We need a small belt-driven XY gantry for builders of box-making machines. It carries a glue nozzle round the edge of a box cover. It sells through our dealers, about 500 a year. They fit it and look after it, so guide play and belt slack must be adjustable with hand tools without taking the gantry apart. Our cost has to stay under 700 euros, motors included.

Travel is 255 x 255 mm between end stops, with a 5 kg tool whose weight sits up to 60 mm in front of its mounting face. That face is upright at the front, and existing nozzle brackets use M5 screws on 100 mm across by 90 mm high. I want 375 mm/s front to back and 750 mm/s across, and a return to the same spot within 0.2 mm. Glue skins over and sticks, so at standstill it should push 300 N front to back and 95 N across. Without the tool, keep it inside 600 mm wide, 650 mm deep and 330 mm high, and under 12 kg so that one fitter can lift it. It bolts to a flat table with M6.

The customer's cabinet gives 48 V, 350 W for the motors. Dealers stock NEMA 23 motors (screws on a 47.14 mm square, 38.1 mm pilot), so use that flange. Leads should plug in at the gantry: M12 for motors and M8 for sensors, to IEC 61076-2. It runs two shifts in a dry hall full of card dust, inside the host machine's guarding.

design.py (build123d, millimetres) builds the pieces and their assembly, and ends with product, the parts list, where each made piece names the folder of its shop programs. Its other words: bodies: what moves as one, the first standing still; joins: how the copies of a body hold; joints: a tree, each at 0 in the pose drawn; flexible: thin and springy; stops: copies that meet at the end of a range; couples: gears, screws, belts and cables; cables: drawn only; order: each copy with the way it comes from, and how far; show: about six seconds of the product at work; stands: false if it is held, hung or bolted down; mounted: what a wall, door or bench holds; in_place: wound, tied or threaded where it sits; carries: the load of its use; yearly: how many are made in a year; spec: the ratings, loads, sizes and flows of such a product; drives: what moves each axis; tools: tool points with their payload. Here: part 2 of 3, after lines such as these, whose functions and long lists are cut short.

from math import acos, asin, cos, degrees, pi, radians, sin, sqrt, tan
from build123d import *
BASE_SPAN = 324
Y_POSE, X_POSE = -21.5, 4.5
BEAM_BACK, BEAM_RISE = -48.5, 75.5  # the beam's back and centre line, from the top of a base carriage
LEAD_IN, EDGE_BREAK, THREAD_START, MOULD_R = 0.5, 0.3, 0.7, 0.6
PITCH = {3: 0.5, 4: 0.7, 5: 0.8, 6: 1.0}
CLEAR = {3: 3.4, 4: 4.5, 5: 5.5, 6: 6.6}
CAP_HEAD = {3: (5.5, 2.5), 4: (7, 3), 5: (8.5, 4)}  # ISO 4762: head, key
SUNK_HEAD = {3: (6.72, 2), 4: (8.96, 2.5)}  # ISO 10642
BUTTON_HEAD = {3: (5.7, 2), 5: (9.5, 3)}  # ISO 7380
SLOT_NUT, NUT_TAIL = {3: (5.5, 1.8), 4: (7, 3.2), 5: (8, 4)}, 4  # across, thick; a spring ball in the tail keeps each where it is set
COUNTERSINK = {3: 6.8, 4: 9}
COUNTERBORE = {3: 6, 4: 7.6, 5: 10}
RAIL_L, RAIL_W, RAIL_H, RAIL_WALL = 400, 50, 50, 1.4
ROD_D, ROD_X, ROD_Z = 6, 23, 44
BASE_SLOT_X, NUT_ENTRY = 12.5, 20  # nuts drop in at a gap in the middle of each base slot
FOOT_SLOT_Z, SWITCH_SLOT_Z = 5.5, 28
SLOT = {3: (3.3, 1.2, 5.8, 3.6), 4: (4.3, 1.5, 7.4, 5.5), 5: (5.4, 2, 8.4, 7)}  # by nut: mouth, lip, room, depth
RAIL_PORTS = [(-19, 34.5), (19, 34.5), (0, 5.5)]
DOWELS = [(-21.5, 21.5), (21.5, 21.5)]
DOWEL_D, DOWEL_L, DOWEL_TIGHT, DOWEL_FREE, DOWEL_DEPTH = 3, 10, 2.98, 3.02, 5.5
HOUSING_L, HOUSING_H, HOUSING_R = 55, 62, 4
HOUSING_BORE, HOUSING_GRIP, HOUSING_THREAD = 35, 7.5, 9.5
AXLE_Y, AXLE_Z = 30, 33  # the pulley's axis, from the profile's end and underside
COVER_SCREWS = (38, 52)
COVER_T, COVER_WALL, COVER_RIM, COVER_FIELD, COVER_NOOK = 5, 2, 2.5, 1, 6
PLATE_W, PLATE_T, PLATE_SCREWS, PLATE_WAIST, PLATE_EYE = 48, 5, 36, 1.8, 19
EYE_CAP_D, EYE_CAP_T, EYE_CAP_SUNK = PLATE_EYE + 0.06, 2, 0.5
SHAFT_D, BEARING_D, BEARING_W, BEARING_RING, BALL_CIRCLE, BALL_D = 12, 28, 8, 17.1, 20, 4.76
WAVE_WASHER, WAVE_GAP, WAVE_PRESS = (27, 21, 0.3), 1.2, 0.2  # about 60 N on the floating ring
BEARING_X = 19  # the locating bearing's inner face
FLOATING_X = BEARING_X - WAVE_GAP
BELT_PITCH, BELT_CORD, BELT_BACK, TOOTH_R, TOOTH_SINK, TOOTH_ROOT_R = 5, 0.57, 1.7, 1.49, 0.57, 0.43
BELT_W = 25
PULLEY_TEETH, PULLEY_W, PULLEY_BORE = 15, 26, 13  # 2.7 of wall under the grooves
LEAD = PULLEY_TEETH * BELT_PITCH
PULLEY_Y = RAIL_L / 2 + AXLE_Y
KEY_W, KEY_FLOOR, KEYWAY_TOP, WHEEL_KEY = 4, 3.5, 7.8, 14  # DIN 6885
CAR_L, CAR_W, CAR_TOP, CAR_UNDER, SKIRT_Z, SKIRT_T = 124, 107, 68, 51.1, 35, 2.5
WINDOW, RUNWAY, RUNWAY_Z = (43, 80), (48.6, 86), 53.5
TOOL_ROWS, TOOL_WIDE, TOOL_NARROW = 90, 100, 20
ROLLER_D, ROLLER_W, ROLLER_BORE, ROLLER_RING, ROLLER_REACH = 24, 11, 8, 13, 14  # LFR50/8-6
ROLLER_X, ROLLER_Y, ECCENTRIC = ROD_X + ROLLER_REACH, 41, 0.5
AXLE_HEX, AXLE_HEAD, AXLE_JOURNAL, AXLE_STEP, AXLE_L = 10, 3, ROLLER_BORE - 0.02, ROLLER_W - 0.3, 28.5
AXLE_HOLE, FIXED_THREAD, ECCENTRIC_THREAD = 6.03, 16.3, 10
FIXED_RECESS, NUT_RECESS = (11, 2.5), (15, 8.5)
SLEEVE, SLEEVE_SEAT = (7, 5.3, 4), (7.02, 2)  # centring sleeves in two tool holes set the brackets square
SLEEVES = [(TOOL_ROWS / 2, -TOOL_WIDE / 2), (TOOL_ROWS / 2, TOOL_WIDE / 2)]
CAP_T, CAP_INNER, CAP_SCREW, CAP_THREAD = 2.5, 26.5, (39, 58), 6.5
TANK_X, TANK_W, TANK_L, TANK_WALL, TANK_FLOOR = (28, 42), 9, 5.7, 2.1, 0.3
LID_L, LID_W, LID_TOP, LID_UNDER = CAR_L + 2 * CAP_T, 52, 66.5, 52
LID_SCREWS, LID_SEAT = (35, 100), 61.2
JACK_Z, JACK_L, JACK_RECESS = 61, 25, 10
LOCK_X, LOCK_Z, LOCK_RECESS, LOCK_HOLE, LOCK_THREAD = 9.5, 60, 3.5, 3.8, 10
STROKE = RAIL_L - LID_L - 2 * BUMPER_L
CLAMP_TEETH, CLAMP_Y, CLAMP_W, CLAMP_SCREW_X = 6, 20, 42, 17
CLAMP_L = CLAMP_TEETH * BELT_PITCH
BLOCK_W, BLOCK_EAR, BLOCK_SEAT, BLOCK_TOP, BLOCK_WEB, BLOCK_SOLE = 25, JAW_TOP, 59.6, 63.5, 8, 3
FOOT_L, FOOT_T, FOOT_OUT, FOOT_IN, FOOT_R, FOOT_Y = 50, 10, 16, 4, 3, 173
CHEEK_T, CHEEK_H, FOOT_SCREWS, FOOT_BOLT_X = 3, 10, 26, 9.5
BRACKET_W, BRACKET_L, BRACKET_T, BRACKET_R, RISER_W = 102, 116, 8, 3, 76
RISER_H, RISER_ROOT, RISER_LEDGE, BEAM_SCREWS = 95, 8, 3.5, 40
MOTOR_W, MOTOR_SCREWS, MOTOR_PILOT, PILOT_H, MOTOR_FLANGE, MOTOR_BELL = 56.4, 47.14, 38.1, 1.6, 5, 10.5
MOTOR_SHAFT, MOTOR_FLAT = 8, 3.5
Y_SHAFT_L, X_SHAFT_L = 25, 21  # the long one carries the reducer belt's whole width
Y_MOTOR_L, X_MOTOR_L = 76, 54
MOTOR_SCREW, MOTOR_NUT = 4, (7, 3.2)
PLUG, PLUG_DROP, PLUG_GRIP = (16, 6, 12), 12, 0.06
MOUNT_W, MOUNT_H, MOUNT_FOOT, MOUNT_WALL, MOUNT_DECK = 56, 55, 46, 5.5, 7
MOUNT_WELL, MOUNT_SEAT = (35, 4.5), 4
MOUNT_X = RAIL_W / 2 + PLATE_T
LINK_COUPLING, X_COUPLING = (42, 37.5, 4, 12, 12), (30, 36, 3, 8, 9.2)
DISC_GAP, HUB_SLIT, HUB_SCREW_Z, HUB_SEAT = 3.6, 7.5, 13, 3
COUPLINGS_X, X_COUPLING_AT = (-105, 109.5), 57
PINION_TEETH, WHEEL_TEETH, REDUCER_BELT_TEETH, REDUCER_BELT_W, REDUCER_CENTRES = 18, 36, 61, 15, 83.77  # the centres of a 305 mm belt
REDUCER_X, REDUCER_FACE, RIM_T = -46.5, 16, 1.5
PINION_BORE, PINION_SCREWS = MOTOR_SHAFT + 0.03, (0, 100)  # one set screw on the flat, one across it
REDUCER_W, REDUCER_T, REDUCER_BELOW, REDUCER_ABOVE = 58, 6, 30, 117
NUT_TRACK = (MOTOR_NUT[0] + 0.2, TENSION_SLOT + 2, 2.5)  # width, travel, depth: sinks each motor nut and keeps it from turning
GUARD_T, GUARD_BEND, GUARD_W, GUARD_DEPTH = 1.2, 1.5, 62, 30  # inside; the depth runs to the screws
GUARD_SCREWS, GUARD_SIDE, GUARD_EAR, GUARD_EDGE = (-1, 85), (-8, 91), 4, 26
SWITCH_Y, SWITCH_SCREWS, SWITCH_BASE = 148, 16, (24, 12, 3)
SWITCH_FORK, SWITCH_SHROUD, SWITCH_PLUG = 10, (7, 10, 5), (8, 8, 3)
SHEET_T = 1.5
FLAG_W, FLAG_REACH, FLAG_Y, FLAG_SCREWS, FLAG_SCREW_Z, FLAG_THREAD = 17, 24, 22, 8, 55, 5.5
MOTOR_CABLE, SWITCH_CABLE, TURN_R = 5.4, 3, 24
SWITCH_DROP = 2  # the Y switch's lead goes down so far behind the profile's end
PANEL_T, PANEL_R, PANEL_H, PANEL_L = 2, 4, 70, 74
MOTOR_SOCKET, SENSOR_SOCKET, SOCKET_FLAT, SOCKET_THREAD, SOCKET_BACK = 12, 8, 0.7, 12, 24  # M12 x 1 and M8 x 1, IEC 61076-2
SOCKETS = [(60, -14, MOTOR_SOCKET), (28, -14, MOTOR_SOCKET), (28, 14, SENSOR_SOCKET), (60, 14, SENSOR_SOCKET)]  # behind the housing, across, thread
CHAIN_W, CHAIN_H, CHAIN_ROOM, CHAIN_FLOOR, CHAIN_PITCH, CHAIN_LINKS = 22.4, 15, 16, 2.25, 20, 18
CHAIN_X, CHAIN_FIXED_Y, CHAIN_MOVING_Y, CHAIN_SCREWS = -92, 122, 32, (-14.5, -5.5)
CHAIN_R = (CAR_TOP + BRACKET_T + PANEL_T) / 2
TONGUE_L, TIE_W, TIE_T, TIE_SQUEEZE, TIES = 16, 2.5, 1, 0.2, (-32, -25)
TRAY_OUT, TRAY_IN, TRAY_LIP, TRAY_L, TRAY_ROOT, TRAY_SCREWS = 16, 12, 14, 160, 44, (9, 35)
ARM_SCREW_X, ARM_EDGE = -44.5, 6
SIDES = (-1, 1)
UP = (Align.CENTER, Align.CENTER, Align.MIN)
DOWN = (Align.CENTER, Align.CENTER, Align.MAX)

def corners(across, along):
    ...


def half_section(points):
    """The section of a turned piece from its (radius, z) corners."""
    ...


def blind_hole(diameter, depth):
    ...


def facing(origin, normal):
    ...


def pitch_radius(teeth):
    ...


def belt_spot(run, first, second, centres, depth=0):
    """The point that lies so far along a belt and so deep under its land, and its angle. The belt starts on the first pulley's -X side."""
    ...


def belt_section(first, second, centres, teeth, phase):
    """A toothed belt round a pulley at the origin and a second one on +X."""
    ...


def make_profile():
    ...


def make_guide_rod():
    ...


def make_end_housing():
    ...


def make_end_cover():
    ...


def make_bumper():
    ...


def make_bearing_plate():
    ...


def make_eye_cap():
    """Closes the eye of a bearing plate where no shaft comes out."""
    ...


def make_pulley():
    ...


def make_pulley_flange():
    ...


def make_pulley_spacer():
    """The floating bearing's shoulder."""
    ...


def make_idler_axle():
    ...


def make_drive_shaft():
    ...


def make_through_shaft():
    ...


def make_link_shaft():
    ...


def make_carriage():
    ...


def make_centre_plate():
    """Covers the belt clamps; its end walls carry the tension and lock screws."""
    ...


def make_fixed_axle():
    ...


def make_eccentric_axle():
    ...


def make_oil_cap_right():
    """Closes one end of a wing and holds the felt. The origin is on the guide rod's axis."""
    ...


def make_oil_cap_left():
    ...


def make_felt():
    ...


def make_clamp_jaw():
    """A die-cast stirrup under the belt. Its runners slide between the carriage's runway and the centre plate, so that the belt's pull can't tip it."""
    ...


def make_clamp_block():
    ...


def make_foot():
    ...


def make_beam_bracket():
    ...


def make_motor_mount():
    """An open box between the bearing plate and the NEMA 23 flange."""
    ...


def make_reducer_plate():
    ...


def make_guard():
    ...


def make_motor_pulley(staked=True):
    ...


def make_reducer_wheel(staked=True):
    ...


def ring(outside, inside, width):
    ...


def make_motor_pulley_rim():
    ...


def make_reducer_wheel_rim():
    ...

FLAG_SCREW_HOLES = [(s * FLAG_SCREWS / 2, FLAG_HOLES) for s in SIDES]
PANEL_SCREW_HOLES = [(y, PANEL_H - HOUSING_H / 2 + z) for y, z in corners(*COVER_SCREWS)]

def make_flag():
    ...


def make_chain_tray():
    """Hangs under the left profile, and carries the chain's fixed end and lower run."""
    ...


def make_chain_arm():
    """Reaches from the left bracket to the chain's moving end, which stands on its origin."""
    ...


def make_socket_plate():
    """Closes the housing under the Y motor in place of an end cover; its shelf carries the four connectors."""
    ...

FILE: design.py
# ---- Bought units


def stepper(length):
    """NEMA 23 case: the flange's face on z = 0, the lead socket on +Y."""
    with BuildPart() as case:
        with BuildSketch():
            Rectangle(MOTOR_W, MOTOR_W)
            with Locations(*corners(MOTOR_W, MOTOR_W + 2)):
                RectangleRounded(21, 21, 5, mode=Mode.SUBTRACT)
        extrude(amount=-length)
        fillet([e for e in case.edges().filter_by(Axis.Z) if max(abs(e.center().X), abs(e.center().Y)) > MOTOR_W / 2 - 0.1], 1.2)
        with BuildSketch():
            RectangleRounded(MOTOR_W, MOTOR_W, 3.5)
        extrude(amount=-MOTOR_FLANGE)
        Cylinder(MOTOR_PILOT / 2, PILOT_H, align=UP)
        with Locations(*corners(MOTOR_SCREWS, MOTOR_SCREWS)):
            Hole(5.2 / 2)
        # Seams between the end bells and the stator stack; tie screws in the rear bell
        with BuildSketch(Plane.XY.offset(-MOTOR_BELL), Plane.XY.offset(MOTOR_BELL - length)):
            Rectangle(MOTOR_W + 1, MOTOR_W + 1)
            Rectangle(MOTOR_W - 0.6, MOTOR_W - 0.6, mode=Mode.SUBTRACT)
        extrude(amount=0.2, both=True, mode=Mode.SUBTRACT)
        with BuildSketch(Plane.XY.offset(-length)):
            with Locations(*corners(50, 30)):
                Circle(2.3)
                Circle(1.9, mode=Mode.SUBTRACT)
                RegularPolygon(1, 6)
        extrude(amount=1.5, mode=Mode.SUBTRACT)
        with Locations((0, 0, -MOTOR_BELL)):
            blind_hole(35.5, length - 2 * MOTOR_BELL)
        with Locations((0, 0, PILOT_H)):
            blind_hole(MOTOR_SHAFT + 0.06, length - 1)
        with Locations((0, MOTOR_W / 2 + PLUG[1] / 2 + 1, PLUG_DROP - length)):
            Box(PLUG[0] + 2, PLUG[1] + 2, PLUG[2])
            Box(*PLUG, align=UP, mode=Mode.SUBTRACT)
            with Locations((0, 1)):
                Box(3, PLUG[1], PLUG[2], align=UP, mode=Mode.SUBTRACT)
    return case.part


def stepper_rotor(length, shaft):
    with BuildPart() as rotor:
        with Locations((0, 0, shaft)):
            Cylinder(MOTOR_SHAFT / 2, shaft + length - 3, align=DOWN)
        chamfer(rotor.edges().group_by(Axis.Z)[-1], LEAD_IN)
        with Locations((0, 0, -length / 2)):
            Cylinder(35 / 2, length - 2 * MOTOR_BELL - 0.2)
        with Locations((MOTOR_FLAT, 0, shaft)):
            Box(1, MOTOR_SHAFT, 15, align=(Align.MIN, Align.CENTER, Align.MAX), mode=Mode.SUBTRACT)
    return rotor.part


def make_y_motor():
    return stepper(Y_MOTOR_L)


def make_y_rotor():
    return stepper_rotor(Y_MOTOR_L, Y_SHAFT_L)


def make_x_motor():
    return stepper(X_MOTOR_L)


def make_x_rotor():
    return stepper_rotor(X_MOTOR_L, X_SHAFT_L)


def make_motor_plug():
    with BuildPart() as plug:
        Box(PLUG[0] + PLUG_GRIP, *PLUG[1:], align=UP)
        with Locations((0, 1)):
            Box(3, PLUG[1], PLUG[2], align=UP)
    return plug.part


def make_coupling_hub(coupling, bore):
    """A barrel-shaped clamp hub; the disc pack's middle is on z = 0."""
    diameter, length, screw, _, reach = coupling
    radius, face, end = diameter / 2, DISC_GAP / 2, length / 2
    with BuildPart() as hub:
        with BuildSketch(Plane.XZ):
            with BuildLine():
                Polyline((0.82 * radius, end), (bore / 2 + LEAD_IN, end), (bore / 2, end - LEAD_IN), (bore / 2, face), (radius - 0.4, face), (radius, face + 0.4), (radius, HUB_SLIT))
                TangentArc((radius, HUB_SLIT), (0.82 * radius, end), tangent=(0, 1))
            make_face()
            with Locations((radius, face + 2.2), (radius, HUB_SLIT)):
                Rectangle(0.8, 0.8, rotation=45, mode=Mode.SUBTRACT)
        revolve(axis=Axis.Z)
        with Locations((0, 0, HUB_SLIT - 0.4)):
            Box(diameter, diameter + 2, 0.9, align=(Align.MIN, Align.CENTER, Align.MIN), mode=Mode.SUBTRACT)
            Box(diameter, 1, length, align=(Align.MIN, Align.CENTER, Align.MIN), mode=Mode.SUBTRACT)
        with Locations(facing((reach, HUB_SEAT, HUB_SCREW_Z), (0, 1, 0))):
            Cylinder(COUNTERBORE[screw] / 2, radius, align=UP, mode=Mode.SUBTRACT)
            blind_hole(CLEAR[screw], HUB_SEAT)
            blind_hole(screw, diameter)
        with Locations(*[(0, s * 0.72 * radius, face) for s in SIDES]):
            Cylinder(1.5, 4, align=UP, mode=Mode.SUBTRACT)
    return hub.part


def make_coupling_disc(coupling):
    """The stainless disc pack, bolted to each hub at two places."""
    radius = coupling[0] / 2
    with BuildPart() as disc:
        Cylinder(radius - 0.8, 1.6)
        Hole(7)
        for side, start in ((1, 90), (-1, 0)):
            for size, height in ((3, DISC_GAP / 2), (1.5, DISC_GAP / 2 + 4)):
                with BuildSketch():
                    with PolarLocations(0.72 * radius, 2, start_angle=start):
                        Circle(size)
                extrude(amount=side * height)
    return disc.part


def make_long_belt(carriage_at):
    """From the idler at the origin to the drive pulley on +X. A tooth lies under the carriage's middle, and so in every groove of both jaws."""
    quarter_wrap = LEAD / 4
    phase = quarter_wrap + PULLEY_Y + carriage_at
    with BuildPart() as belt:
        teeth = round(4 * PULLEY_Y / BELT_PITCH) + PULLEY_TEETH
        extrude(belt_section(PULLEY_TEETH, PULLEY_TEETH, 2 * PULLEY_Y, teeth, phase), BELT_W / 2, both=True)
    return belt.part


def make_reducer_belt():
    with BuildPart() as belt:
        extrude(belt_section(WHEEL_TEETH, PINION_TEETH, REDUCER_CENTRES, REDUCER_BELT_TEETH, REDUCER_PHASE), REDUCER_BELT_W / 2, both=True)
    return belt.part


def make_bearing_inner():
    with BuildPart() as inner:
        add(ring(BEARING_RING, SHAFT_D, BEARING_W))
        with Locations((0, 0, BEARING_W / 2)):
            Torus(BALL_CIRCLE / 2, BALL_D / 2)
    return inner.part


def make_bearing_outer():
    with BuildPart() as outer:
        add(ring(BEARING_D, BEARING_RING + 0.6, BEARING_W))
        with Locations((0, 0, BEARING_W / 2)):
            Torus(BALL_CIRCLE / 2, BALL_D / 2 + 0.05, mode=Mode.SUBTRACT)
    return outer.part


def make_roller_hub():
    return ring(ROLLER_RING, ROLLER_BORE, ROLLER_W)


def make_roller():
    with BuildPart() as roller:
        add(ring(ROLLER_D, ROLLER_RING + 0.1, ROLLER_W))
        with Locations((0, 0, ROLLER_W / 2)):
            Torus(ROLLER_REACH + 0.05, ROD_D / 2 + 0.05, mode=Mode.SUBTRACT)
    return roller.part


def make_roller_washer():
    return ring(12, 6.4, 1.6)


def make_wave_washer():
    outside, inside, thickness = WAVE_WASHER
    rise, steps = WAVE_GAP + WAVE_PRESS - thickness, 6
    with BuildPart() as wave:
        for k in range(steps + 1):
            with BuildSketch(Plane.XZ.rotated((0, 0, 120 * k / steps))):
                with Locations((inside / 2, rise * sin(pi * k / steps) ** 2)):
                    Rectangle((outside - inside) / 2, thickness, align=Align.MIN)
        loft(ruled=True)
    with BuildPart() as washer:
        with PolarLocations(0, 3):
            add(wave.part)
    return washer.part


def make_centring_sleeve():
    with BuildPart() as sleeve:
        add(ring(*SLEEVE))
        chamfer(sleeve.edges().filter_by(GeomType.CIRCLE).group_by(SortBy.RADIUS)[-1], EDGE_BREAK)
    return sleeve.part


def make_key(length):
    with BuildPart() as key:
        with BuildSketch(Plane.YZ):
            SlotOverall(length, KEY_W, rotation=90)
        extrude(amount=KEY_W)
    return key.part


def make_dowel():
    with BuildPart() as dowel:
        Cylinder(DOWEL_D / 2, DOWEL_L, align=UP)
        chamfer(dowel.edges().filter_by(GeomType.CIRCLE), EDGE_BREAK)
    return dowel.part


def make_home_switch():
    """Its plug goes in on +X."""
    with BuildPart() as switch:
        Box(*SWITCH_BASE, align=UP)
        with GridLocations(0, 8.5, 1, 2):
            Box(6, 3.5, SWITCH_FORK, align=UP)
        with GridLocations(SWITCH_SCREWS, 0, 2, 1):
            Hole(CLEAR[3] / 2)
        with Locations((SWITCH_BASE[0] / 2 + SWITCH_SHROUD[0] / 2, 0)):
            Box(*SWITCH_SHROUD, align=UP)
        with Locations(SWITCH_SOCKET):
            add(make_switch_plug(0), mode=Mode.SUBTRACT)
    return switch.part


SWITCH_SOCKET = (SWITCH_BASE[0] / 2 + 2, 0, SWITCH_SHROUD[2] / 2)


def make_switch_plug(grip=PLUG_GRIP):
    length, width, height = SWITCH_PLUG
    with BuildPart() as plug:
        Box(length, width + grip, height, align=(Align.MIN, Align.CENTER, Align.CENTER))
        Box(length, 2, height / 2 + 0.5, align=(Align.MIN, Align.CENTER, Align.MIN))
    return plug.part


def make_socket(size, pins):
    """A rear-mounted panel connector, moulded onto its lead: the flange bears on z = 0, and the mouth has a key."""
    r = size / 2
    with BuildPart() as socket:
        back = [(0, -SOCKET_BACK), (0.7 * r, -SOCKET_BACK), (r + 1, -14), (r + 1, -2.5), (r + 2, -2.5), (r + 2, 0)]
        revolve(half_section([*back, (r, 0), (r, SOCKET_THREAD), (0.7 * r, SOCKET_THREAD), (0.7 * r, 3), (0, 3)]), Axis.Z)
        with Locations((r - SOCKET_FLAT, 0)):
            Box(size, size, SOCKET_THREAD, align=(Align.MIN, Align.CENTER, Align.MIN), mode=Mode.SUBTRACT)
        with Locations((0, 0.7 * r)):
            Box(1.2, 1.2, SOCKET_THREAD - 1, align=UP)
        with PolarLocations(0.4 * r, pins, start_angle=90 + 180 / pins):
            Cylinder(0.5, SOCKET_THREAD - 3, align=UP)
    return socket.part


TONGUE_W = MOTOR_CABLE + SWITCH_CABLE
LANES = {MOTOR_CABLE: SWITCH_CABLE / 2, SWITCH_CABLE: -MOTOR_CABLE / 2}  # by cable: its place across the chain


def make_chain_end():
    """The chain's end bracket, with its pivot above the origin and a tongue to which the cables are tied."""
    with BuildPart() as end:
        with BuildSketch(Plane.YZ):
            with Locations((0, CHAIN_H / 2)):
                Rectangle(CHAIN_PITCH, CHAIN_H, align=(Align.MAX, Align.CENTER))
                Circle(CHAIN_H / 2)
                Circle(2.5, mode=Mode.SUBTRACT)
        extrude(amount=CHAIN_W / 2, both=True)
        with Locations((0, 0, CHAIN_FLOOR)):
            Box(CHAIN_ROOM, 2 * CHAIN_PITCH, CHAIN_H, align=UP, mode=Mode.SUBTRACT)
        with BuildSketch():
            with Locations((0, -CHAIN_PITCH)):
                Rectangle(TONGUE_W, TONGUE_L, align=(Align.CENTER, Align.MAX))
            with Locations((0, -CHAIN_PITCH - TONGUE_L)):
                Rectangle(TONGUE_W + 3, 2, align=(Align.CENTER, Align.MIN))
        extrude(amount=CHAIN_FLOOR)
        with Locations(*[(0, y, CHAIN_FLOOR) for y in CHAIN_SCREWS]):
            CounterSinkHole(CLEAR[3] / 2, COUNTERSINK[3] / 2, counter_sink_angle=90)
    return end.part


def make_cable_tie():
    """Drawn tight round the tongue, and into the jackets of both cables."""
    side, floor = TONGUE_W / 2, CHAIN_FLOOR - TIE_SQUEEZE
    with BuildPart() as tie:
        for grow, mode in ((TIE_T, Mode.ADD), (0, Mode.SUBTRACT)):
            with BuildSketch(Plane.XZ) as loop:
                Polygon((-side, 0), (side, 0), (side, floor + MOTOR_CABLE + 1), (-side, floor + SWITCH_CABLE - 0.4), align=None)
                fillet(loop.vertices().sort_by(Axis.Y)[-1], MOTOR_CABLE / 2)
                fillet(loop.vertices().group_by(Axis.X)[0].sort_by(Axis.Y)[-1], SWITCH_CABLE / 2)
                if grow:
                    offset(amount=grow)
            extrude(amount=TIE_W / 2, both=True, mode=mode)
        with Locations((side + TIE_T / 2, 0, CHAIN_FLOOR)):
            Box(4, TIE_W + 2, 4, align=(Align.MIN, Align.CENTER, Align.CENTER))
    return tie.part


def screw(size, length, head, key, key_depth):
    """A socket screw from the (radius, z) corners of its head; the shank points to -Z."""
    top, point = head[-1][1], 0.12 * size
    with BuildPart() as part:
        revolve(half_section([(0, -length), (size / 2 - point, -length), (size / 2, point - length), *head, (0, top)]), Axis.Z)
        with BuildSketch(Plane.XY.offset(top)):
            RegularPolygon(key / 2, 6, major_radius=False)
        extrude(amount=-key_depth, mode=Mode.SUBTRACT)
    return part.part


def make_cap_screw(size, length):
    head, key = CAP_HEAD[size]
    return screw(size, length, [(size / 2, 0), (head / 2, 0), (head / 2, 0.9 * size), (0.45 * head, size)], key, 0.55 * size)


def make_sunk_screw(size, length):
    head, key = SUNK_HEAD[size]
    return screw(size, length, [(size / 2, (size - head) / 2), (head / 2, 0)], key, 0.44 * size)


def make_button_screw(size, length):
    head, key = BUTTON_HEAD[size]
    dome = [(head / 2, 0.08 * size), (0.45 * head, 0.22 * size), (0.36 * head, 0.4 * size), (0.22 * head, 0.55 * size)]
    return screw(size, length, [(size / 2, 0), (head / 2, 0), *dome], key, 0.33 * size)


def make_set_screw(size, length):
    return screw(size, length, [(size / 2, 0)], size / 2, size / 2)


def make_hex_nut(size, across, height, collar=0):
    with BuildPart() as nut:
        with BuildSketch():
            RegularPolygon(across / 2, 6, major_radius=False)
        extrude(amount=height)
        corner = across / sqrt(3) + 0.1
        revolve(half_section([(0, 0), (across / 2 - 0.1, 0), (corner, 0.6), (corner, height - 0.6), (across / 2 - 0.1, height), (0, height)]), Axis.Z, mode=Mode.INTERSECT)
        if collar:
            with Locations((0, 0, height)):
                Cone(0.47 * across, 0.4 * across, collar, align=UP)
        Hole(size / 2)
    return nut.part


def make_slot_nut(size):
    """It lies along X, and its ball bears on the slot's floor."""
    (across, height), (_, lip, _, depth) = SLOT_NUT[size], SLOT[size]
    ball = 0.3 * size
    with BuildPart() as nut:
        with Locations((NUT_TAIL / 2, 0)):
            Box(across + NUT_TAIL, across, height, align=DOWN)
        with Locations((across / 2 + NUT_TAIL / 2, 0, lip - depth + ball)):
            Sphere(ball)
        Hole(size / 2)
    return nut.part


# ---- Places. The modules are numbered 0 (left), 1 (right) and 2 (beam); each has its idler end, then its drive end.

FLIP, HALF_TURN, QUARTER_TURN = Rot(180, 0, 0), Rot(0, 0, 180), Rot(0, 0, 90)
TO_RIGHT, TO_LEFT, TO_BACK, TO_FRONT = Rot(0, 90, 0), Rot(0, -90, 0), Rot(-90, 0, 0), Rot(90, 0, 0)
BOTH_ENDS, BOTH_FACES = [HALF_TURN, Location()], [Location(), FLIP]


def each(parents, *children):
    return [parent * child for parent in parents for child in children]


def mesh_angle(carriage_at):
    """How far a module's pulleys are turned for their grooves to meet the belt's teeth."""
    return -(carriage_at % BELT_PITCH) * 360 / LEAD


BEAM_Y, BEAM_Z = Y_POSE + BEAM_BACK, FOOT_T + CAR_TOP + BEAM_RISE
MODULES = [*[Pos(s * BASE_SPAN / 2, 0, FOOT_T) for s in SIDES], Plane((0, BEAM_Y, BEAM_Z), x_dir=(0, 0, 1), z_dir=(0, -1, 0)).location]
POSES = [Y_POSE, Y_POSE, -X_POSE]
CARRIAGES = [module * Pos(0, at) for module, at in zip(MODULES, POSES)]
HOUSINGS = each(each(MODULES, *BOTH_ENDS), Pos(0, RAIL_L / 2))
HOUSING_ENDS = each(HOUSINGS, Pos(0, HOUSING_L, HOUSING_H / 2) * TO_BACK)
COVERED = [0, 2, 3, 4, 5]
COVERS = [HOUSING_ENDS[k] for k in COVERED]
BUMPERS = each(each(HOUSINGS, *[Pos(0, 0, (HOUSING_H + COVER_SCREWS[1]) / 2) * TO_FRONT * turn for turn in BOTH_ENDS]), Pos(COVER_SCREWS[0] / 2, 0))
AXES = each(MODULES, *[Pos(0, s * PULLEY_Y, AXLE_Z) * TO_RIGHT for s in SIDES])
SHAFTS = [axis * Rot(0, 0, mesh_angle(POSES[k // 2])) for k, axis in enumerate(AXES)]
AXES[3], SHAFTS[3] = AXES[3] * FLIP, SHAFTS[3] * FLIP  # the right drive shaft points to the left
PLATES = each(each(AXES, *BOTH_FACES), Pos(0, 0, RAIL_W / 2))
PLAIN_PLATES = [k for k in range(len(PLATES)) if k not in (3, 10)]  # the other two lie under the reducer plate and the motor mount
CAPPED_PLATES = [k for k in PLAIN_PLATES if k not in (2, 6)]  # the link's two shafts come out of these
PLATE_HOLES = [Pos(x, y) for x, y in corners(PLATE_SCREWS, PLATE_SCREWS)]
BEARINGS = each(AXES, Pos(0, 0, BEARING_X), FLIP * Pos(0, 0, FLOATING_X))
BELTS = each(MODULES, Plane((0, -PULLEY_Y, AXLE_Z), x_dir=(0, 1, 0), z_dir=(1, 0, 0)).location)
ROLLER_Z = ROD_Z - ROLLER_W / 2
FIXED = [Pos(ROLLER_X, s * ROLLER_Y, ROLLER_Z) for s in SIDES]
ADJUSTED = [Pos(-ROLLER_X, s * ROLLER_Y, ROLLER_Z) * Rot(0, 0, 90 * s) for s in SIDES]
ROLLERS = each(CARRIAGES, *each(ADJUSTED, Pos(ECCENTRIC, 0)), *FIXED)
CAR_ENDS = each(CARRIAGES, *BOTH_ENDS)
RIGHT_CAPS = each(CAR_ENDS, Pos(ROD_X, -CAR_L / 2, ROD_Z) * TO_FRONT)
LEFT_CAPS = each(CAR_ENDS, Pos(-ROD_X, -CAR_L / 2, ROD_Z) * TO_FRONT)
CLAMPS = each(CAR_ENDS, Pos(0, CLAMP_Y))
FEET = each(each(MODULES[:2], *BOTH_ENDS), *[Pos(RAIL_W / 2, s * FOOT_Y) for s in SIDES])
FOOT_HOLES = each(FEET, *[Pos(0, s * FOOT_SCREWS / 2, FOOT_SLOT_Z) * TO_RIGHT for s in SIDES])
BRACKETS = each(CARRIAGES[:2], Pos(0, 0, CAR_TOP))
BEAM_HOLES = each(BRACKETS, *[Pos(x, BEAM_BACK, BEAM_RISE + z) * TO_BACK for x, z in corners(BEAM_SCREWS, 2 * BASE_SLOT_X)])

REDUCER = MODULES[0] * Plane((-MOUNT_X, PULLEY_Y, AXLE_Z), x_dir=(0, -1, 0), z_dir=(-1, 0, 0)).location
REDUCER_PHASE = BELT_PITCH / 2 - radians(mesh_angle(Y_POSE)) * pitch_radius(WHEEL_TEETH)
PINION_GROOVE = belt_spot(REDUCER_PHASE + REDUCER_BELT_TEETH // 2 * BELT_PITCH, WHEEL_TEETH, PINION_TEETH, REDUCER_CENTRES)[1]
REDUCER_BELT = AXES[1] * Pos(0, 0, REDUCER_X) * HALF_TURN
WHEEL = SHAFTS[1] * Pos(0, 0, REDUCER_X)
PINION = REDUCER_BELT * Pos(REDUCER_CENTRES, 0) * Rot(0, 0, PINION_GROOVE + 180 / PINION_TEETH)
SET_SCREWS = [PINION * Rot(0, 0, angle) * Pos(tip + 6, 0) * TO_RIGHT for angle, tip in zip(PINION_SCREWS, (MOTOR_FLAT, MOTOR_SHAFT / 2))]
SET_SCREWS += [WHEEL * Pos(KEY_FLOOR + KEY_W + 6, 0) * TO_RIGHT]
Y_MOTOR = REDUCER * Pos(0, REDUCER_CENTRES) * Rot(0, 0, 90)
Y_ROTOR = PINION * Pos(0, 0, -REDUCER_X - MOUNT_X) * FLIP
MOUNT = AXES[5] * Pos(0, 0, MOUNT_X)
X_MOTOR = MOUNT * Pos(0, 0, MOUNT_H) * FLIP * Rot(0, 0, -90)
MOTOR_HOLES = [Pos(x, y) for x, y in corners(MOTOR_SCREWS, MOTOR_SCREWS)]
PLUGS = [motor * Pos(0, MOTOR_W / 2 + PLUG[1] / 2 + 1, PLUG_DROP - length) for motor, length in ((Y_MOTOR, Y_MOTOR_L), (X_MOTOR, X_MOTOR_L))]

LINK = Pos(sum(COUPLINGS_X) / 2, PULLEY_Y, FOOT_T + AXLE_Z) * TO_RIGHT
LINK_DISCS = [Pos(x, PULLEY_Y, FOOT_T + AXLE_Z) * way for x, way in zip(COUPLINGS_X, (TO_RIGHT * Rot(0, 0, 5), TO_LEFT * Rot(0, 0, -105)))]
X_DISC = AXES[5] * Pos(0, 0, X_COUPLING_AT) * Rot(0, 0, -45)
BROWN_SIDE = Rot(0, 0, 90) * FLIP
LINK_HUBS, X_HUBS = each(LINK_DISCS, Location(), BROWN_SIDE), each([X_DISC], Location(), BROWN_SIDE)

SWITCHES = each(MODULES[::2], Pos(-RAIL_W / 2, SWITCH_Y, SWITCH_SLOT_Z) * TO_LEFT * QUARTER_TURN)  # each lead leaves toward the drive end, beyond the flag's travel
SWITCH_HOLES = each(SWITCHES, *[Pos(s * SWITCH_SCREWS / 2, 0) for s in SIDES])
SWITCH_PLUGS = each(SWITCHES, Pos(SWITCH_SOCKET))
FLAGS = each(CARRIAGES[::2], Pos(-CAR_W / 2 - SHEET_T, FLAG_Y, SWITCH_SLOT_Z - SHEET_T / 2))
PANEL = HOUSINGS[1] * Plane((0, HOUSING_L, PANEL_H), x_dir=(0, 1, 0), z_dir=(0, 0, -1)).location
SOCKET_PLACES = [PANEL * Pos(x, y, PANEL_T) * FLIP for x, y, _ in SOCKETS]
CHAIN_ENDS = [MODULES[0] * Pos(CHAIN_X, CHAIN_FIXED_Y), BRACKETS[0] * Pos(CHAIN_X, CHAIN_MOVING_Y, BRACKET_T + PANEL_T)]
CHAIN_HOLES = each(CHAIN_ENDS, *[Pos(0, y) for y in CHAIN_SCREWS])
TRAY = CHAIN_ENDS[0] * Pos(-TRAY_OUT, TRAY_L / 2 - CHAIN_PITCH, -PANEL_T)
TRAY_HOLES = [MODULES[0] * Pos(-BASE_SLOT_X, CHAIN_FIXED_Y - CHAIN_PITCH + y) * FLIP * QUARTER_TURN for y in TRAY_SCREWS]


if __name__ == "__main__":
    profile, guide_rod, end_housing, end_cover = make_profile(), make_guide_rod(), make_end_housing(), make_end_cover()
    bumper, bearing_plate, pulley, pulley_flange = make_bumper(), make_bearing_plate(), make_pulley(), make_pulley_flange()
    idler_axle, drive_shaft, carriage, centre_plate = make_idler_axle(), make_drive_shaft(), make_carriage(), make_centre_plate()
    fixed_axle, eccentric_axle, clamp_jaw, clamp_block = make_fixed_axle(), make_eccentric_axle(), make_clamp_jaw(), make_clamp_block()
    oil_cap_right, oil_cap_left, felt, foot = make_oil_cap_right(), make_oil_cap_left(), make_felt(), make_foot()
    beam_bracket, flag, pinion_rim, wheel_rim = make_beam_bracket(), make_flag(), make_motor_pulley_rim(), make_reducer_wheel_rim()
    bearing_inner, bearing_outer, roller_hub, roller = make_bearing_inner(), make_bearing_outer(), make_roller_hub(), make_roller()
    y_belt, link_hub, link_disc = make_long_belt(Y_POSE), make_coupling_hub(LINK_COUPLING, SHAFT_D), make_coupling_disc(LINK_COUPLING)
    eye_cap, pulley_spacer, wave_washer, centring_sleeve = make_eye_cap(), make_pulley_spacer(), make_wave_washer(), make_centring_sleeve()
    dowel, roller_washer, chain_end, cable_tie = make_dowel(), make_roller_washer(), make_chain_end(), make_cable_tie()
    home_switch, switch_plug, motor_plug = make_home_switch(), make_switch_plug(), make_motor_plug()
    motor_socket, sensor_socket = make_socket(MOTOR_SOCKET, 4), make_socket(SENSOR_SOCKET, 3)
    cap = {size: make_cap_screw(*size) for size in [(3, 8), (3, 35), (4, 8), (4, 10), (4, 12), (4, 16), (4, JACK_L), (5, 10), (5, 14), (5, 20)]}
    sunk = {size: make_sunk_screw(*size) for size in [(3, 8), (4, 12), (4, 20)]}
    button = {size: make_button_screw(*size) for size in [(3, 6), (5, 8)]}
    slot_nut = {size: make_slot_nut(size) for size in SLOT_NUT}
    set_screw, lock_nut, motor_nut, chain_nut = make_set_screw(4, 6), make_hex_nut(6, 10, 5.2, 1.8), make_hex_nut(MOTOR_SCREW, *MOTOR_NUT), make_hex_nut(3, 5.5, 2.4)
    socket_nut, sensor_nut = make_hex_nut(MOTOR_SOCKET, 14, 2.5), make_hex_nut(SENSOR_SOCKET, 10, 2.5)

    assembly = Compound(children=[
        *[at * profile for at in MODULES],  # Profile
        *[at * Pos(s * ROD_X, 0, ROD_Z) * TO_BACK * guide_rod for at in MODULES for s in SIDES],  # Guide rod
        *[at * end_housing for at in HOUSINGS],  # End housing
        *[at * Pos(x, -DOWEL_L / 2, z) * TO_BACK * dowel for at in HOUSINGS for x, z in DOWELS],  # Dowel
        *[at * Pos(x, HOUSING_GRIP, z) * TO_BACK * cap[4, 16] for at in HOUSINGS for x, z in RAIL_PORTS],  # Housing screw
        *[at * end_cover for at in COVERS],  # End cover
        *[at * Pos(x, y, COVER_WALL) * cap[4, 10] for at in COVERS for x, y in corners(*COVER_SCREWS)],  # Cover screw
        *[at * bumper for at in BUMPERS],  # Bumper
        *[at * bearing_plate for at in PLATES],  # Bearing plate
        *[PLATES[k] * hole * Pos(0, 0, PLATE_T) * sunk[4, 12] for k in PLAIN_PLATES for hole in PLATE_HOLES],  # Plate screw
        *[PLATES[k] * Pos(0, 0, PLATE_T - EYE_CAP_SUNK) * eye_cap for k in CAPPED_PLATES],  # Eye cap
        *[at * Pos(0, 0, BEARING_W) * wave_washer for at in BEARINGS[1::2]],  # Wave washer
        *[at * bearing_outer for at in BEARINGS],  # Bearing outer ring
        *[at * bearing_inner for at in BEARINGS],  # Bearing inner ring
        *[at * pulley for at in SHAFTS],  # Pulley
        *[at * Pos(0, 0, PULLEY_W / 2) * pulley_flange for at in each(SHAFTS, *BOTH_FACES)],  # Pulley flange
        *[at * Pos(0, 0, -FLOATING_X) * pulley_spacer for at in SHAFTS],  # Pulley spacer
        *[at * idler_axle for at in SHAFTS[::2]],  # Idler axle
        SHAFTS[1] * make_through_shaft(),  # Through shaft-1
        *[at * drive_shaft for at in SHAFTS[3::2]],  # Drive shaft
        *[at * y_belt for at in BELTS[:2]],  # Y belt
        BELTS[2] * make_long_belt(-X_POSE),  # X belt-1
        *[at * carriage for at in CARRIAGES],  # Carriage
        *[at * roller for at in ROLLERS],  # Roller
        *[at * roller_hub for at in ROLLERS],  # Roller hub
        *[at * Pos(x, y, ROLLER_Z + ROLLER_W) * roller_washer for at in CARRIAGES for x, y in corners(2 * ROLLER_X, 2 * ROLLER_Y)],  # Roller washer
        *[at * fixed_axle for at in each(CARRIAGES, *FIXED)],  # Fixed axle
        *[at * eccentric_axle for at in each(CARRIAGES, *ADJUSTED)],  # Eccentric axle
        *[at * Pos(-ROLLER_X, s * ROLLER_Y, CAR_TOP - NUT_RECESS[1]) * lock_nut for at in CARRIAGES for s in SIDES],  # Axle nut
        *[at * oil_cap_right for at in RIGHT_CAPS],  # Oil cap right
        *[at * oil_cap_left for at in LEFT_CAPS],  # Oil cap left

        *[at * Pos(0, 0, -TANK_FLOOR - TANK_L / 2) * felt for right, left in zip(RIGHT_CAPS, LEFT_CAPS) for at in (right, left * HALF_TURN)],  # Felt
        *[at * Pos(s * CAP_SCREW[0], -LID_L / 2, CAP_SCREW[1]) * TO_FRONT * sunk[3, 8] for at in CAR_ENDS for s in SIDES],  # Oil cap screw
        *[at * Pos(0, 0, RUNWAY_Z) * clamp_jaw for at in CLAMPS],  # Clamp jaw
        *[at * clamp_block for at in CLAMPS],  # Clamp block
        *[at * Pos(s * CLAMP_SCREW_X, 0, BLOCK_SEAT) * cap[4, 8] for at in CLAMPS for s in SIDES],  # Clamp screw
        *[at * centre_plate for at in CARRIAGES],  # Centre plate
        *[at * Pos(x, y, LID_SEAT) * cap[5, 10] for at in CARRIAGES for x, y in corners(*LID_SCREWS)],  # Centre screw
        *[at * Pos(0, CLAMP_L / 2 + JACK_L, JACK_Z) * TO_BACK * cap[4, JACK_L] for at in CLAMPS],  # Tension screw
        *[at * Pos(s * LOCK_X, LID_L / 2 - LOCK_RECESS, LOCK_Z) * TO_BACK * cap[3, 35] for at in CAR_ENDS for s in SIDES],  # Lock screw
        *[at * foot for at in FEET],  # Foot
        *[at * Pos(0, 0, CHEEK_T) * cap[4, 8] for at in FOOT_HOLES],  # Foot screw
        *[at * Pos(0, 0, -SLOT[4][1]) * QUARTER_TURN * slot_nut[4] for at in FOOT_HOLES],  # Foot nut
        *[at * Pos(x, y, -SLEEVE_SEAT[1]) * centring_sleeve for at in BRACKETS for x, y in SLEEVES],  # Centring sleeve
        *[at * beam_bracket for at in BRACKETS],  # Beam bracket
        *[at * Pos(x, y, BRACKET_T) * cap[5, 20] for at in BRACKETS for x, y in corners(TOOL_ROWS, TOOL_WIDE)],  # Bracket screw
        *[at * Pos(0, 0, BRACKET_T) * cap[5, 14] for at in BEAM_HOLES],  # Beam screw
        *[at * Pos(0, 0, -SLOT[5][1]) * slot_nut[5] for at in BEAM_HOLES],  # Beam nut
        LINK * make_link_shaft(),  # Link shaft-1
        *[at * link_disc for at in LINK_DISCS],  # Link coupling disc
        *[at * link_hub for at in LINK_HUBS[::2]],  # Link coupling green hub
        *[at * link_hub for at in LINK_HUBS[1::2]],  # Link coupling brown hub
        *[at * Pos(LINK_COUPLING[4], HUB_SEAT, HUB_SCREW_Z) * TO_BACK * cap[4, 12] for at in LINK_HUBS],  # Link coupling screw
        REDUCER * make_reducer_plate(),  # Reducer plate-1
        *[REDUCER * hole * Pos(0, 0, REDUCER_T) * sunk[4, 20] for hole in PLATE_HOLES],  # Reducer screw
        Y_MOTOR * make_y_motor(),  # Y motor-1
        Y_ROTOR * make_y_rotor(),  # Y rotor-1
        *[Y_MOTOR * hole * Pos(0, 0, -MOTOR_FLANGE) * FLIP * cap[MOTOR_SCREW, 12] for hole in MOTOR_HOLES],  # Y motor screw
        *[Y_MOTOR * hole * Pos(0, 0, REDUCER_T - NUT_TRACK[2]) * motor_nut for hole in MOTOR_HOLES],  # Y motor nut
        PINION * make_motor_pulley(),  # Motor pulley-1
        *[PINION * face * Pos(0, 0, REDUCER_FACE / 2) * pinion_rim for face in BOTH_FACES],  # Motor pulley rim
        WHEEL * make_reducer_wheel(),  # Reducer wheel-1
        *[WHEEL * face * Pos(0, 0, REDUCER_FACE / 2) * wheel_rim for face in BOTH_FACES],  # Reducer wheel rim
        WHEEL * Pos(KEY_FLOOR, 0) * make_key(WHEEL_KEY),  # Wheel key-1
        *[at * set_screw for at in SET_SCREWS],  # Set screw
        REDUCER_BELT * make_reducer_belt(),  # Reducer belt-1
        REDUCER * Pos(0, 0, REDUCER_T / 2 + GUARD_DEPTH) * make_guard(),  # Guard-1
        *[REDUCER * facing((s * (GUARD_W / 2 + GUARD_T), y, REDUCER_T / 2), (s, 0, 0)) * button[3, 6] for s in SIDES for y in GUARD_SCREWS],  # Guard screw
        MOUNT * make_motor_mount(),  # Motor mount-1
        *[MOUNT * hole * Pos(0, 0, MOUNT_SEAT) * cap[4, 16] for hole in PLATE_HOLES],  # Mount screw
        X_DISC * make_coupling_disc(X_COUPLING),  # X coupling disc-1
        X_HUBS[0] * make_coupling_hub(X_COUPLING, MOTOR_SHAFT),  # X coupling green hub-1
        X_HUBS[1] * make_coupling_hub(X_COUPLING, SHAFT_D),  # X coupling brown hub-1
        *[at * Pos(X_COUPLING[4], HUB_SEAT, HUB_SCREW_Z) * TO_BACK * cap[3, 8] for at in X_HUBS],  # X coupling screw
        X_MOTOR * make_x_motor(),  # X motor-1
        X_MOTOR * make_x_rotor(),  # X rotor-1
        *[X_MOTOR * hole * Pos(0, 0, -MOTOR_FLANGE) * FLIP * cap[MOTOR_SCREW, 12] for hole in MOTOR_HOLES],  # X motor screw
        *[at * motor_plug for at in PLUGS],  # Motor plug
        *[at * home_switch for at in SWITCHES],  # Home switch
        *[at * Pos(0, 0, SWITCH_BASE[2]) * button[3, 6] for at in SWITCH_HOLES],  # Switch screw
        *[at * Pos(0, 0, -SLOT[3][1]) * slot_nut[3] for at in SWITCH_HOLES],  # Switch nut
        *[at * switch_plug for at in SWITCH_PLUGS],  # Switch plug
        *[at * flag for at in FLAGS],  # Flag
        *[at * Pos(0, y, z) * TO_LEFT * button[3, 6] for at in FLAGS for y, z in FLAG_SCREW_HOLES],  # Flag screw
        PANEL * make_socket_plate(),  # Socket plate-1
        *[PANEL * Pos(PANEL_T, y, z) * TO_RIGHT * cap[4, 10] for y, z in PANEL_SCREW_HOLES],  # Panel screw
        *[at * motor_socket for at in SOCKET_PLACES[:2]],  # Motor socket
        *[at * sensor_socket for at in SOCKET_PLACES[2:]],  # Sensor socket
        *[at * Pos(0, 0, PANEL_T) * socket_nut for at in SOCKET_PLACES[:2]],  # Socket nut
        *[at * Pos(0, 0, PANEL_T) * sensor_nut for at in SOCKET_PLACES[2:]],  # Sensor nut
        TRAY * make_chain_tray(),  # Chain tray-1
        *[at * Pos(0, 0, PANEL_T) * button[5, 8] for at in TRAY_HOLES],  # Tray screw
        *[at * Pos(0, 0, -SLOT[5][1]) * slot_nut[5] for at in TRAY_HOLES],  # Tray nut
        CHAIN_ENDS[1] * make_chain_arm(),  # Chain arm-1
        *[at * Pos(ARM_SCREW_X - CHAIN_X, 0) * cap[3, 8] for at in CHAIN_HOLES[2:]],  # Arm screw
        *[at * chain_end for at in CHAIN_ENDS],  # Chain end
        *[at * Pos(0, 0, CHAIN_FLOOR) * sunk[3, 8] for at in CHAIN_HOLES],  # Chain screw
        *[at * Pos(0, 0, -PANEL_T) * FLIP * chain_nut for at in CHAIN_HOLES],  # Chain nut
        *[at * Pos(0, y) * cable_tie for at in CHAIN_ENDS for y in TIES],  # Cable tie
    ])


# ---- Product


def copies(piece, count, *sets):
    """The names of a piece's copies in the given sets of count each (the first set, if none is given)."""
    return [f"{piece}-{k * count + n + 1}" for k in sets or (0,) for n in range(count)]


def point(place, x=0, y=0, z=0):
    return [round(v, 3) for v in (place * Pos(x, y, z)).position]


def way(place, x=0, y=0, z=0):
    return [round(v, 5) for v in (place * Pos(x, y, z)).position - place.position]


def made(name, material, finish, **more):
    return {name: {"folder": name.lower().replace(" ", "_"), "material": material, "finish": finish, **more}}


def female(size, start, end):
    return [{"male": False, "d": size, "pitch": PITCH.get(size, 1), "from": start, "to": end}]


def axle_thread(length):
    return [{"male": True, "d": 6, "pitch": PITCH[6], "from": [0, 0, AXLE_L], "to": [0, 0, AXLE_L - length]}]


def socket_piece(bought, size, grams):
    thread = {"male": True, "d": size, "pitch": 1, "from": [0, 0, SOCKET_THREAD], "to": [0, 0, 0]}
    return {"bought": bought, "material": "brass", "finish": "chrome", "grams": grams, "threads": [thread]}


def panel_nut_piece(size):
    return {"bought": f"panel nut M{size} x 1", "material": "brass", "finish": "chrome", "threads": female(size, [0, 0, 0], [0, 0, 2.5])}


def slot_nut_piece(size):
    across, height = SLOT_NUT[size]
    bought = f"slot nut M{size} with spring ball, {across} x {height} x {across + NUT_TAIL}"
    return {"bought": bought, "material": "steel", "finish": "zinc steel", "threads": female(size, [0, 0, 0], [0, 0, -height])}


def coupling_pieces(name, bought, coupling, hub_grams, disc_grams):
    diameter, _, size, _, reach = coupling
    hub = {"bought": bought, "material": "aluminium", "grams": hub_grams, "threads": female(size, [reach, -0.5, HUB_SCREW_Z], [reach, -diameter / 4, HUB_SCREW_Z])}
    return {
        f"{name} green hub": {**hub, "finish": "#55c020 anodised"},
        f"{name} brown hub": {**hub, "finish": "#4a2018 anodised"},
        f"{name} disc": {"bought": bought, "material": "stainless steel", "finish": "stainless steel", "grams": disc_grams},
    }


SHAFT_NAMES = ["Idler axle-1", "Through shaft-1", "Idler axle-2", "Drive shaft-1", "Idler axle-3", "Drive shaft-2"]
BELT_NAMES = ["Y belt-1", "Y belt-2", "X belt-1"]
CARRIAGE_SET = {
    "Carriage": 1, "Roller hub": 4, "Roller washer": 4, "Fixed axle": 2, "Eccentric axle": 2, "Axle nut": 2, "Oil cap right": 2, "Oil cap left": 2, "Felt": 4,
    "Oil cap screw": 4, "Clamp jaw": 2, "Clamp block": 2, "Clamp screw": 4, "Centre plate": 1, "Centre screw": 4, "Tension screw": 2, "Lock screw": 4,
}
MODULE_SET = {"Profile": 1, "Guide rod": 2, "End housing": 2, "Dowel": 4, "Housing screw": 6, "Bumper": 4, "Bearing plate": 4, "Bearing outer ring": 4, "Wave washer": 2}
COVER_SET = {"End cover": 1, "Cover screw": 4}
SWITCH_SET = {"Home switch": 1, "Switch screw": 2, "Switch nut": 2, "Switch plug": 1}
CHAIN_SET = {"Chain end": 1, "Chain screw": 2, "Chain nut": 2, "Cable tie": 2}
SHAFT_SET = {"Pulley": 1, "Pulley flange": 2, "Pulley spacer": 1, "Bearing inner ring": 2}
LINK_SET = {"Link coupling brown hub": 1, "Link coupling disc": 1, "Link coupling green hub": 1}
X_COUPLING_PARTS = ["X coupling brown hub-1", "X coupling disc-1", "X coupling green hub-1"]


def members(kit, *sets):
    return [name for piece, count in kit.items() for name in copies(piece, count, *sets)]


def on_shaft(*shafts):
    return [SHAFT_NAMES[k] for k in shafts] + members(SHAFT_SET, *shafts)


def plate_screws(*plates):
    return [name for k in plates if k in PLAIN_PLATES for name in copies("Plate screw", 4, PLAIN_PLATES.index(k))]


def eye_caps(*plates):
    return [f"Eye cap-{CAPPED_PLATES.index(k) + 1}" for k in plates if k in CAPPED_PLATES]


def put(names, come_from=None, travel=40):
    step = {"put": [names] if isinstance(names, str) else names}
    return {**step, "from": come_from, "travel": travel} if come_from else step


def group(name, steps, come_from=None, travel=40):
    """Builds a group aside, then puts it in."""
    return [{"group": name, "steps": steps}, put(f"@{name}", come_from, travel)]


def carriage_steps(m):
    above, below = way(MODULES[m], z=1), way(MODULES[m], z=-1)
    steps = [put(f"Carriage-{m + 1}"), put(copies("Roller washer", 4, m), below)]
    steps += [put(list(pair), below) for pair in zip(copies("Roller hub", 4, m), copies("Roller", 4, m))]
    steps += [put(copies("Fixed axle", 2, m), below), put(copies("Eccentric axle", 2, m), below), put(copies("Axle nut", 2, m), above)]
    for k in (2 * m, 2 * m + 1):
        out = way(CAR_ENDS[k], y=-1)
        for hand, side, felt_copy in zip(("right", "left"), SIDES, copies("Felt", 2, k)):
            steps += group(f"{hand} wiper {k + 1}", [put(f"Oil cap {hand}-{k + 1}"), put(felt_copy, way(CAR_ENDS[k], x=side))], out)
        steps.append(put(copies("Oil cap screw", 2, k), out))
    return steps


def plate_steps(n, out):
    plate = f"Bearing plate-{n + 1}"
    steps = group(f"capped plate {n + 1}", [put(plate), put(eye_caps(n), out)], out, 50) if n in CAPPED_PLATES else [put(plate, out, 50)]
    return steps + [put(plate_screws(n), out)] if n in PLAIN_PLATES else steps


def pulley_steps(k):
    """The pulley set is pressed together aside, each bearing by its inner ring; it slides into the first plate, and the second slides on."""
    near, far = way(AXES[k], z=1), way(AXES[k], z=-1)
    first, second = ([f"Bearing outer ring-{n}", f"Bearing inner ring-{n}"] for n in (2 * k + 1, 2 * k + 2))
    stack = [f"Pulley flange-{2 * k + 1}", f"Pulley-{k + 1}", f"Pulley flange-{2 * k + 2}", f"Pulley spacer-{k + 1}", second]
    pulley_set = [put(SHAFT_NAMES[k]), *[put(names, far, 90) for names in stack], put(first, near, 50)]
    return [*plate_steps(2 * k, near), *group(f"pulley set {k + 1}", pulley_set, far, 100), put(f"Wave washer-{k + 1}", far), *plate_steps(2 * k + 1, far)]


def chain_end_steps(k, support):
    return [put(support), put(f"Chain end-{k + 1}", ABOVE), put(copies("Chain screw", 2, k), ABOVE), put(copies("Chain nut", 2, k), BELOW)]


def module_steps(m, slot_nuts):
    along, above = way(MODULES[m], y=1), way(MODULES[m], z=1)
    ends = (2 * m, 2 * m + 1)
    steps = [put(f"Profile-{m + 1}"), put(copies("Guide rod", 2, m), along, RAIL_L + 10), put(slot_nuts, along, RAIL_L + 10)]
    steps += group(f"carriage {m + 1}", carriage_steps(m), along, 300)
    for k in ends:
        out = way(HOUSINGS[k], y=1)
        steps += [put(copies("Dowel", 2, k), out), put(f"End housing-{k + 1}", out), put(copies("Housing screw", 3, k), out, 70)]
        steps += [put(copies("Bumper", 2, k), way(HOUSINGS[k], y=-1), 15), *pulley_steps(k)]
    steps += [put(copies("Clamp jaw", 2, m), above), {"put": [BELT_NAMES[m]], "in_place": "threaded"}]
    steps += [put(copies(piece, CARRIAGE_SET[piece], m), above) for piece in ("Clamp block", "Clamp screw", "Centre plate", "Centre screw")]
    for k in ends:
        out = way(HOUSINGS[k], y=1)
        steps += [put(f"Tension screw-{k + 1}", out), put(copies("Lock screw", 2, k), out, 45)]
        if k in COVERED:
            steps += [put(copies(piece, count, COVERED.index(k)), out) for piece, count in COVER_SET.items()]
    if m != 2:
        for k, side in zip(ends, (LEFT, RIGHT)):
            steps += [put(copies("Foot", 2, k), side), put(copies("Foot screw", 4, k), side)]
    if m != 1:
        steps += [put(copies(piece, count, m // 2), way(MODULES[m], x=-1)) for piece, count in (("Home switch", 1), ("Switch screw", 2), ("Flag", 1), ("Flag screw", 2))]
    if m == 0:
        steps += [*group("tray", chain_end_steps(0, "Chain tray-1"), LEFT, 110), put(copies("Tray screw", 2), BELOW)]
    return steps


def rimmed(name):
    return [put(f"{name}-1"), put(f"{name} rim-1", RIGHT), put(f"{name} rim-2", LEFT)]


def hinge(name, on, place):
    return {"name": name, "type": "hinge", "on": on, "moves": name, "at": point(place), "axis": way(place, z=1)}


def belt_drive(m, axis, ratio):
    """A module's drive pulley draws the near jaw one way, and the far jaw the other way round the idler."""
    near, far = reversed(copies("Clamp jaw", 2, m))
    return [{"follows": f"{axis} shaft", "drive": axis, "ratio": ratio, "between": [f"Pulley-{2 * m + 2}", jaw], "belt": BELT_NAMES[m]} for jaw in (near, far)]


def through_chain(lane, height=CHAIN_H / 2, lead=0):
    """The way from the chain's moving end to its fixed end, starting and ending so far before the pivots."""
    fixed, moving = CHAIN_ENDS
    lower_run = (CHAIN_LINKS * CHAIN_PITCH - pi * CHAIN_R + Y_POSE + CHAIN_MOVING_Y - CHAIN_FIXED_Y) / 2
    bend = fixed * Pos(lane, lower_run, CHAIN_H / 2 + CHAIN_R)
    return [
        ["bridge", point(moving, lane, -lead, height), BACK],
        ["frame", point(bend, z=CHAIN_R), BACK], ["frame", point(bend, y=CHAIN_R), BELOW], ["frame", point(bend, z=-CHAIN_R), FRONT],
        ["frame", point(fixed, lane, -lead, height), FRONT],
    ]


def under_module(size, lane, k):
    """A cable's way into the gap under the left module, back along it and up into its connector."""
    turn, bed, mouth = TURN_R - lane, size / 2 - FOOT_T, CHAIN_FIXED_Y - CHAIN_PITCH - TONGUE_L
    return [
        ["frame", point(MODULES[0], -TURN_R, mouth - turn, bed), RIGHT], ["frame", point(MODULES[0], -lane, mouth, bed), BACK],
        ["frame", point(HOUSINGS[1], -lane, HOUSING_L - size, bed), BACK], ["frame", point(SOCKET_PLACES[k], z=-SOCKET_BACK), ABOVE],
    ]


def from_y_switch(k):
    """Back past the rear foot, down between the housing and the reducer plate, and in under the housing beside the other leads."""
    side, bed, lane = RAIL_W / 2 + PLATE_T / 2, SWITCH_CABLE / 2 - FOOT_T, TONGUE_W / 2 + SWITCH_CABLE / 2
    housing, bend = HOUSINGS[1], (side - lane) / 2
    return [
        ["frame", point(housing, -side, SWITCH_DROP - bend, SWITCH_SLOT_Z), BACK], ["frame", point(housing, -side, SWITCH_DROP, SWITCH_SLOT_Z - bend), BELOW],
        ["frame", point(housing, -side, SWITCH_DROP, bed + bend), BELOW], ["frame", point(housing, bend - side, SWITCH_DROP, bed), RIGHT],
        ["frame", point(housing, -lane, SWITCH_DROP + bend, bed), BACK], *under_module(SWITCH_CABLE, lane, k)[-2:],
    ]


def from_bridge(size, k):
    """Through the chain, tied to the tongue at each end, then round to the left module."""
    lane, lead = LANES[size], CHAIN_PITCH + TONGUE_L
    corner = point(CHAIN_ENDS[0], TURN_R, lane - lead - TURN_R, size / 2 - FOOT_T)
    return [*through_chain(lane, CHAIN_FLOOR + size / 2, lead), ["frame", corner, RIGHT], *under_module(size, lane, k)]


LEFT, RIGHT, FRONT, BACK, BELOW, ABOVE = [-1, 0, 0], [1, 0, 0], [0, -1, 0], [0, 1, 0], [0, 0, -1], [0, 0, 1]
EXTRUDED, ALLOY, SHEET = "aluminium 6063-T6", "aluminium 6061-T6", "aluminium 5052-H32"
BLACK, CHAMPAGNE, RED = "#17191e anodised", "#b8a898 anodised", "#a01820 anodised"
Y_STEPPER = "stepper motor 57HB76, NEMA 23, 1.8 deg, 4.2 A, 2.0 N m, shaft 8 x 25"
X_STEPPER = "stepper motor 57HB54, NEMA 23, 1.8 deg, 4.2 A, 1.2 N m, shaft 8 x 21"
BEARING = "deep groove ball bearing 6001-2RS C3, 12 x 28 x 8"
TRACK_ROLLER = "track roller bearing LFR50/8-6-2RS, 8 x 24 x 11"
ENERGY_CHAIN = f"energy chain 10.5 x {CHAIN_ROOM} inside, R38, {CHAIN_LINKS} snap-open links of {CHAIN_PITCH}, with end brackets and tie tongues"
LONG_BELT = {"bought": "open timing belt HTD 5M-25, steel-cord polyurethane, 985 long", "material": "TPU", "finish": "#24272e plastic", "grams": 100}
Y_RANGE = [-STROKE / 2 - Y_POSE, STROKE / 2 - Y_POSE]
X_RANGE = [-STROKE / 2 - X_POSE, STROKE / 2 - X_POSE]
# The fixed axles, the set screws and the screws of motors, mounts, housings, clamps, brackets and chain are set with medium threadlocker
FASTENERS = {
    "Dowel": "ISO2338 3x10", "Housing screw": "ISO4762 M4x16", "Cover screw": "ISO4762 M4x10", "Plate screw": "ISO10642 M4x12",
    "Roller washer": "ISO7089 M6", "Axle nut": "ISO7040 M6", "Oil cap screw": "ISO10642 M3x8", "Clamp screw": "ISO4762 M4x8",
    "Centre screw": "ISO4762 M5x10", "Tension screw": "ISO4762 M4x25", "Lock screw": "ISO4762 M3x35", "Foot screw": "ISO4762 M4x8",
    "Bracket screw": "ISO4762 M5x20", "Beam screw": "ISO4762 M5x14", "Link coupling screw": "ISO4762 M4x12", "Reducer screw": "ISO10642 M4x20",
    "Y motor screw": "ISO4762 M4x12", "Y motor nut": "ISO4032 M4", "Set screw": "ISO4026 M4x6", "Guard screw": "ISO7380 M3x6",
    "Mount screw": "ISO4762 M4x16", "X coupling screw": "ISO4762 M3x8", "X motor screw": "ISO4762 M4x12", "Switch screw": "ISO7380 M3x6",
    "Flag screw": "ISO7380 M3x6", "Panel screw": "ISO4762 M4x10", "Tray screw": "ISO7380 M5x8", "Arm screw": "ISO4762 M3x8",
    "Chain screw": "ISO10642 M3x8", "Chain nut": "ISO4032 M3",
}

product = {
    "name": "Belt-driven XY gantry",
    "yearly": 500,
    "pieces": {
        **made("Profile", EXTRUDED, CHAMPAGNE, set=True),
        **made("Guide rod", "hardened shaft steel", "chrome"),
        **made("End housing", EXTRUDED, BLACK),
        **made("End cover", "PA6-GF30", "#17191e plastic"),
        **made("Bumper", "rubber NBR", "#35c4f0 plastic"),
        **made("Bearing plate", "aluminium A380", "#17191e paint"),
        **made("Eye cap", ALLOY, "aluminium"),
        **made("Pulley", ALLOY, "aluminium"),
        **made("Pulley flange", "stainless steel 304", "stainless steel"),
        **made("Pulley spacer", "stainless steel 303", "stainless steel"),
        **made("Idler axle", "steel C45", "steel"),
        **made("Drive shaft", "steel C45", "steel"),
        **made("Through shaft", "steel C45", "steel"),
        **made("Link shaft", "hardened shaft steel", "chrome"),
        **made("Carriage", EXTRUDED, BLACK, threads=[t for s in SIDES for t in female(6, [ROLLER_X, s * ROLLER_Y, CAR_UNDER], [ROLLER_X, s * ROLLER_Y, CAR_TOP - FIXED_RECESS[1]])]),
        **made("Centre plate", EXTRUDED, BLACK),
        **made("Fixed axle", "stainless steel 303", "stainless steel", threads=axle_thread(FIXED_THREAD)),
        **made("Eccentric axle", "stainless steel 303", "stainless steel", threads=axle_thread(ECCENTRIC_THREAD)),
        **made("Oil cap right", "PA6", "#17191e plastic"),
        **made("Oil cap left", "PA6", "#17191e plastic"),
        **made("Felt", "felt", "felt"),
        **made("Clamp jaw", "aluminium A380", "aluminium"),
        **made("Clamp block", ALLOY, "aluminium"),
        **made("Foot", EXTRUDED, BLACK),
        **made("Beam bracket", EXTRUDED, BLACK),
        **made("Motor mount", EXTRUDED, BLACK),
        **made("Reducer plate", ALLOY, BLACK),
        **made("Motor pulley", ALLOY, RED, set=True),
        **made("Motor pulley rim", ALLOY, RED),
        **made("Reducer wheel", ALLOY, RED, set=True),
        **made("Reducer wheel rim", ALLOY, RED),
        **made("Guard", SHEET, BLACK),
        **made("Flag", SHEET, BLACK),
        **made("Chain tray", SHEET, BLACK),
        **made("Chain arm", SHEET, BLACK),
        **made("Socket plate", SHEET, BLACK),
        "Y motor": {"bought": Y_STEPPER, "material": "steel", "finish": "#17191e paint", "grams": 780},
        "Y rotor": {"bought": Y_STEPPER, "material": "steel", "finish": "steel", "grams": 290},
        "X motor": {"bought": X_STEPPER, "material": "steel", "finish": "#17191e paint", "grams": 510},
        "X rotor": {"bought": X_STEPPER, "material": "steel", "finish": "steel", "grams": 180},
        **coupling_pieces("Link coupling", "disc coupling 42 x 37.5 with clamp hubs, bores 12 and 12, 9 N m", LINK_COUPLING, 46, 16),
        **coupling_pieces("X coupling", "disc coupling 30 x 36 with clamp hubs, bores 8 and 12, 3 N m", X_COUPLING, 21, 8),
        "Y belt": LONG_BELT,
        "X belt": LONG_BELT,
        "Reducer belt": {"bought": "timing belt HTD 305-5M-15", "material": "rubber CR", "finish": "black rubber", "grams": 17},
        "Bearing outer ring": {"bought": BEARING, "material": "bearing steel 100Cr6", "finish": "steel", "grams": 15},
        "Bearing inner ring": {"bought": BEARING, "material": "bearing steel 100Cr6", "finish": "steel", "grams": 7},
        "Wave washer": {"bought": "bearing preload wave washer 21 x 27 x 0.3, free height 2.4", "material": "spring steel", "finish": "blackened steel", "flexible": True},
        "Centring sleeve": {"bought": "centring sleeve 7 h7 x 5.3 x 4", "material": "stainless steel", "finish": "stainless steel"},
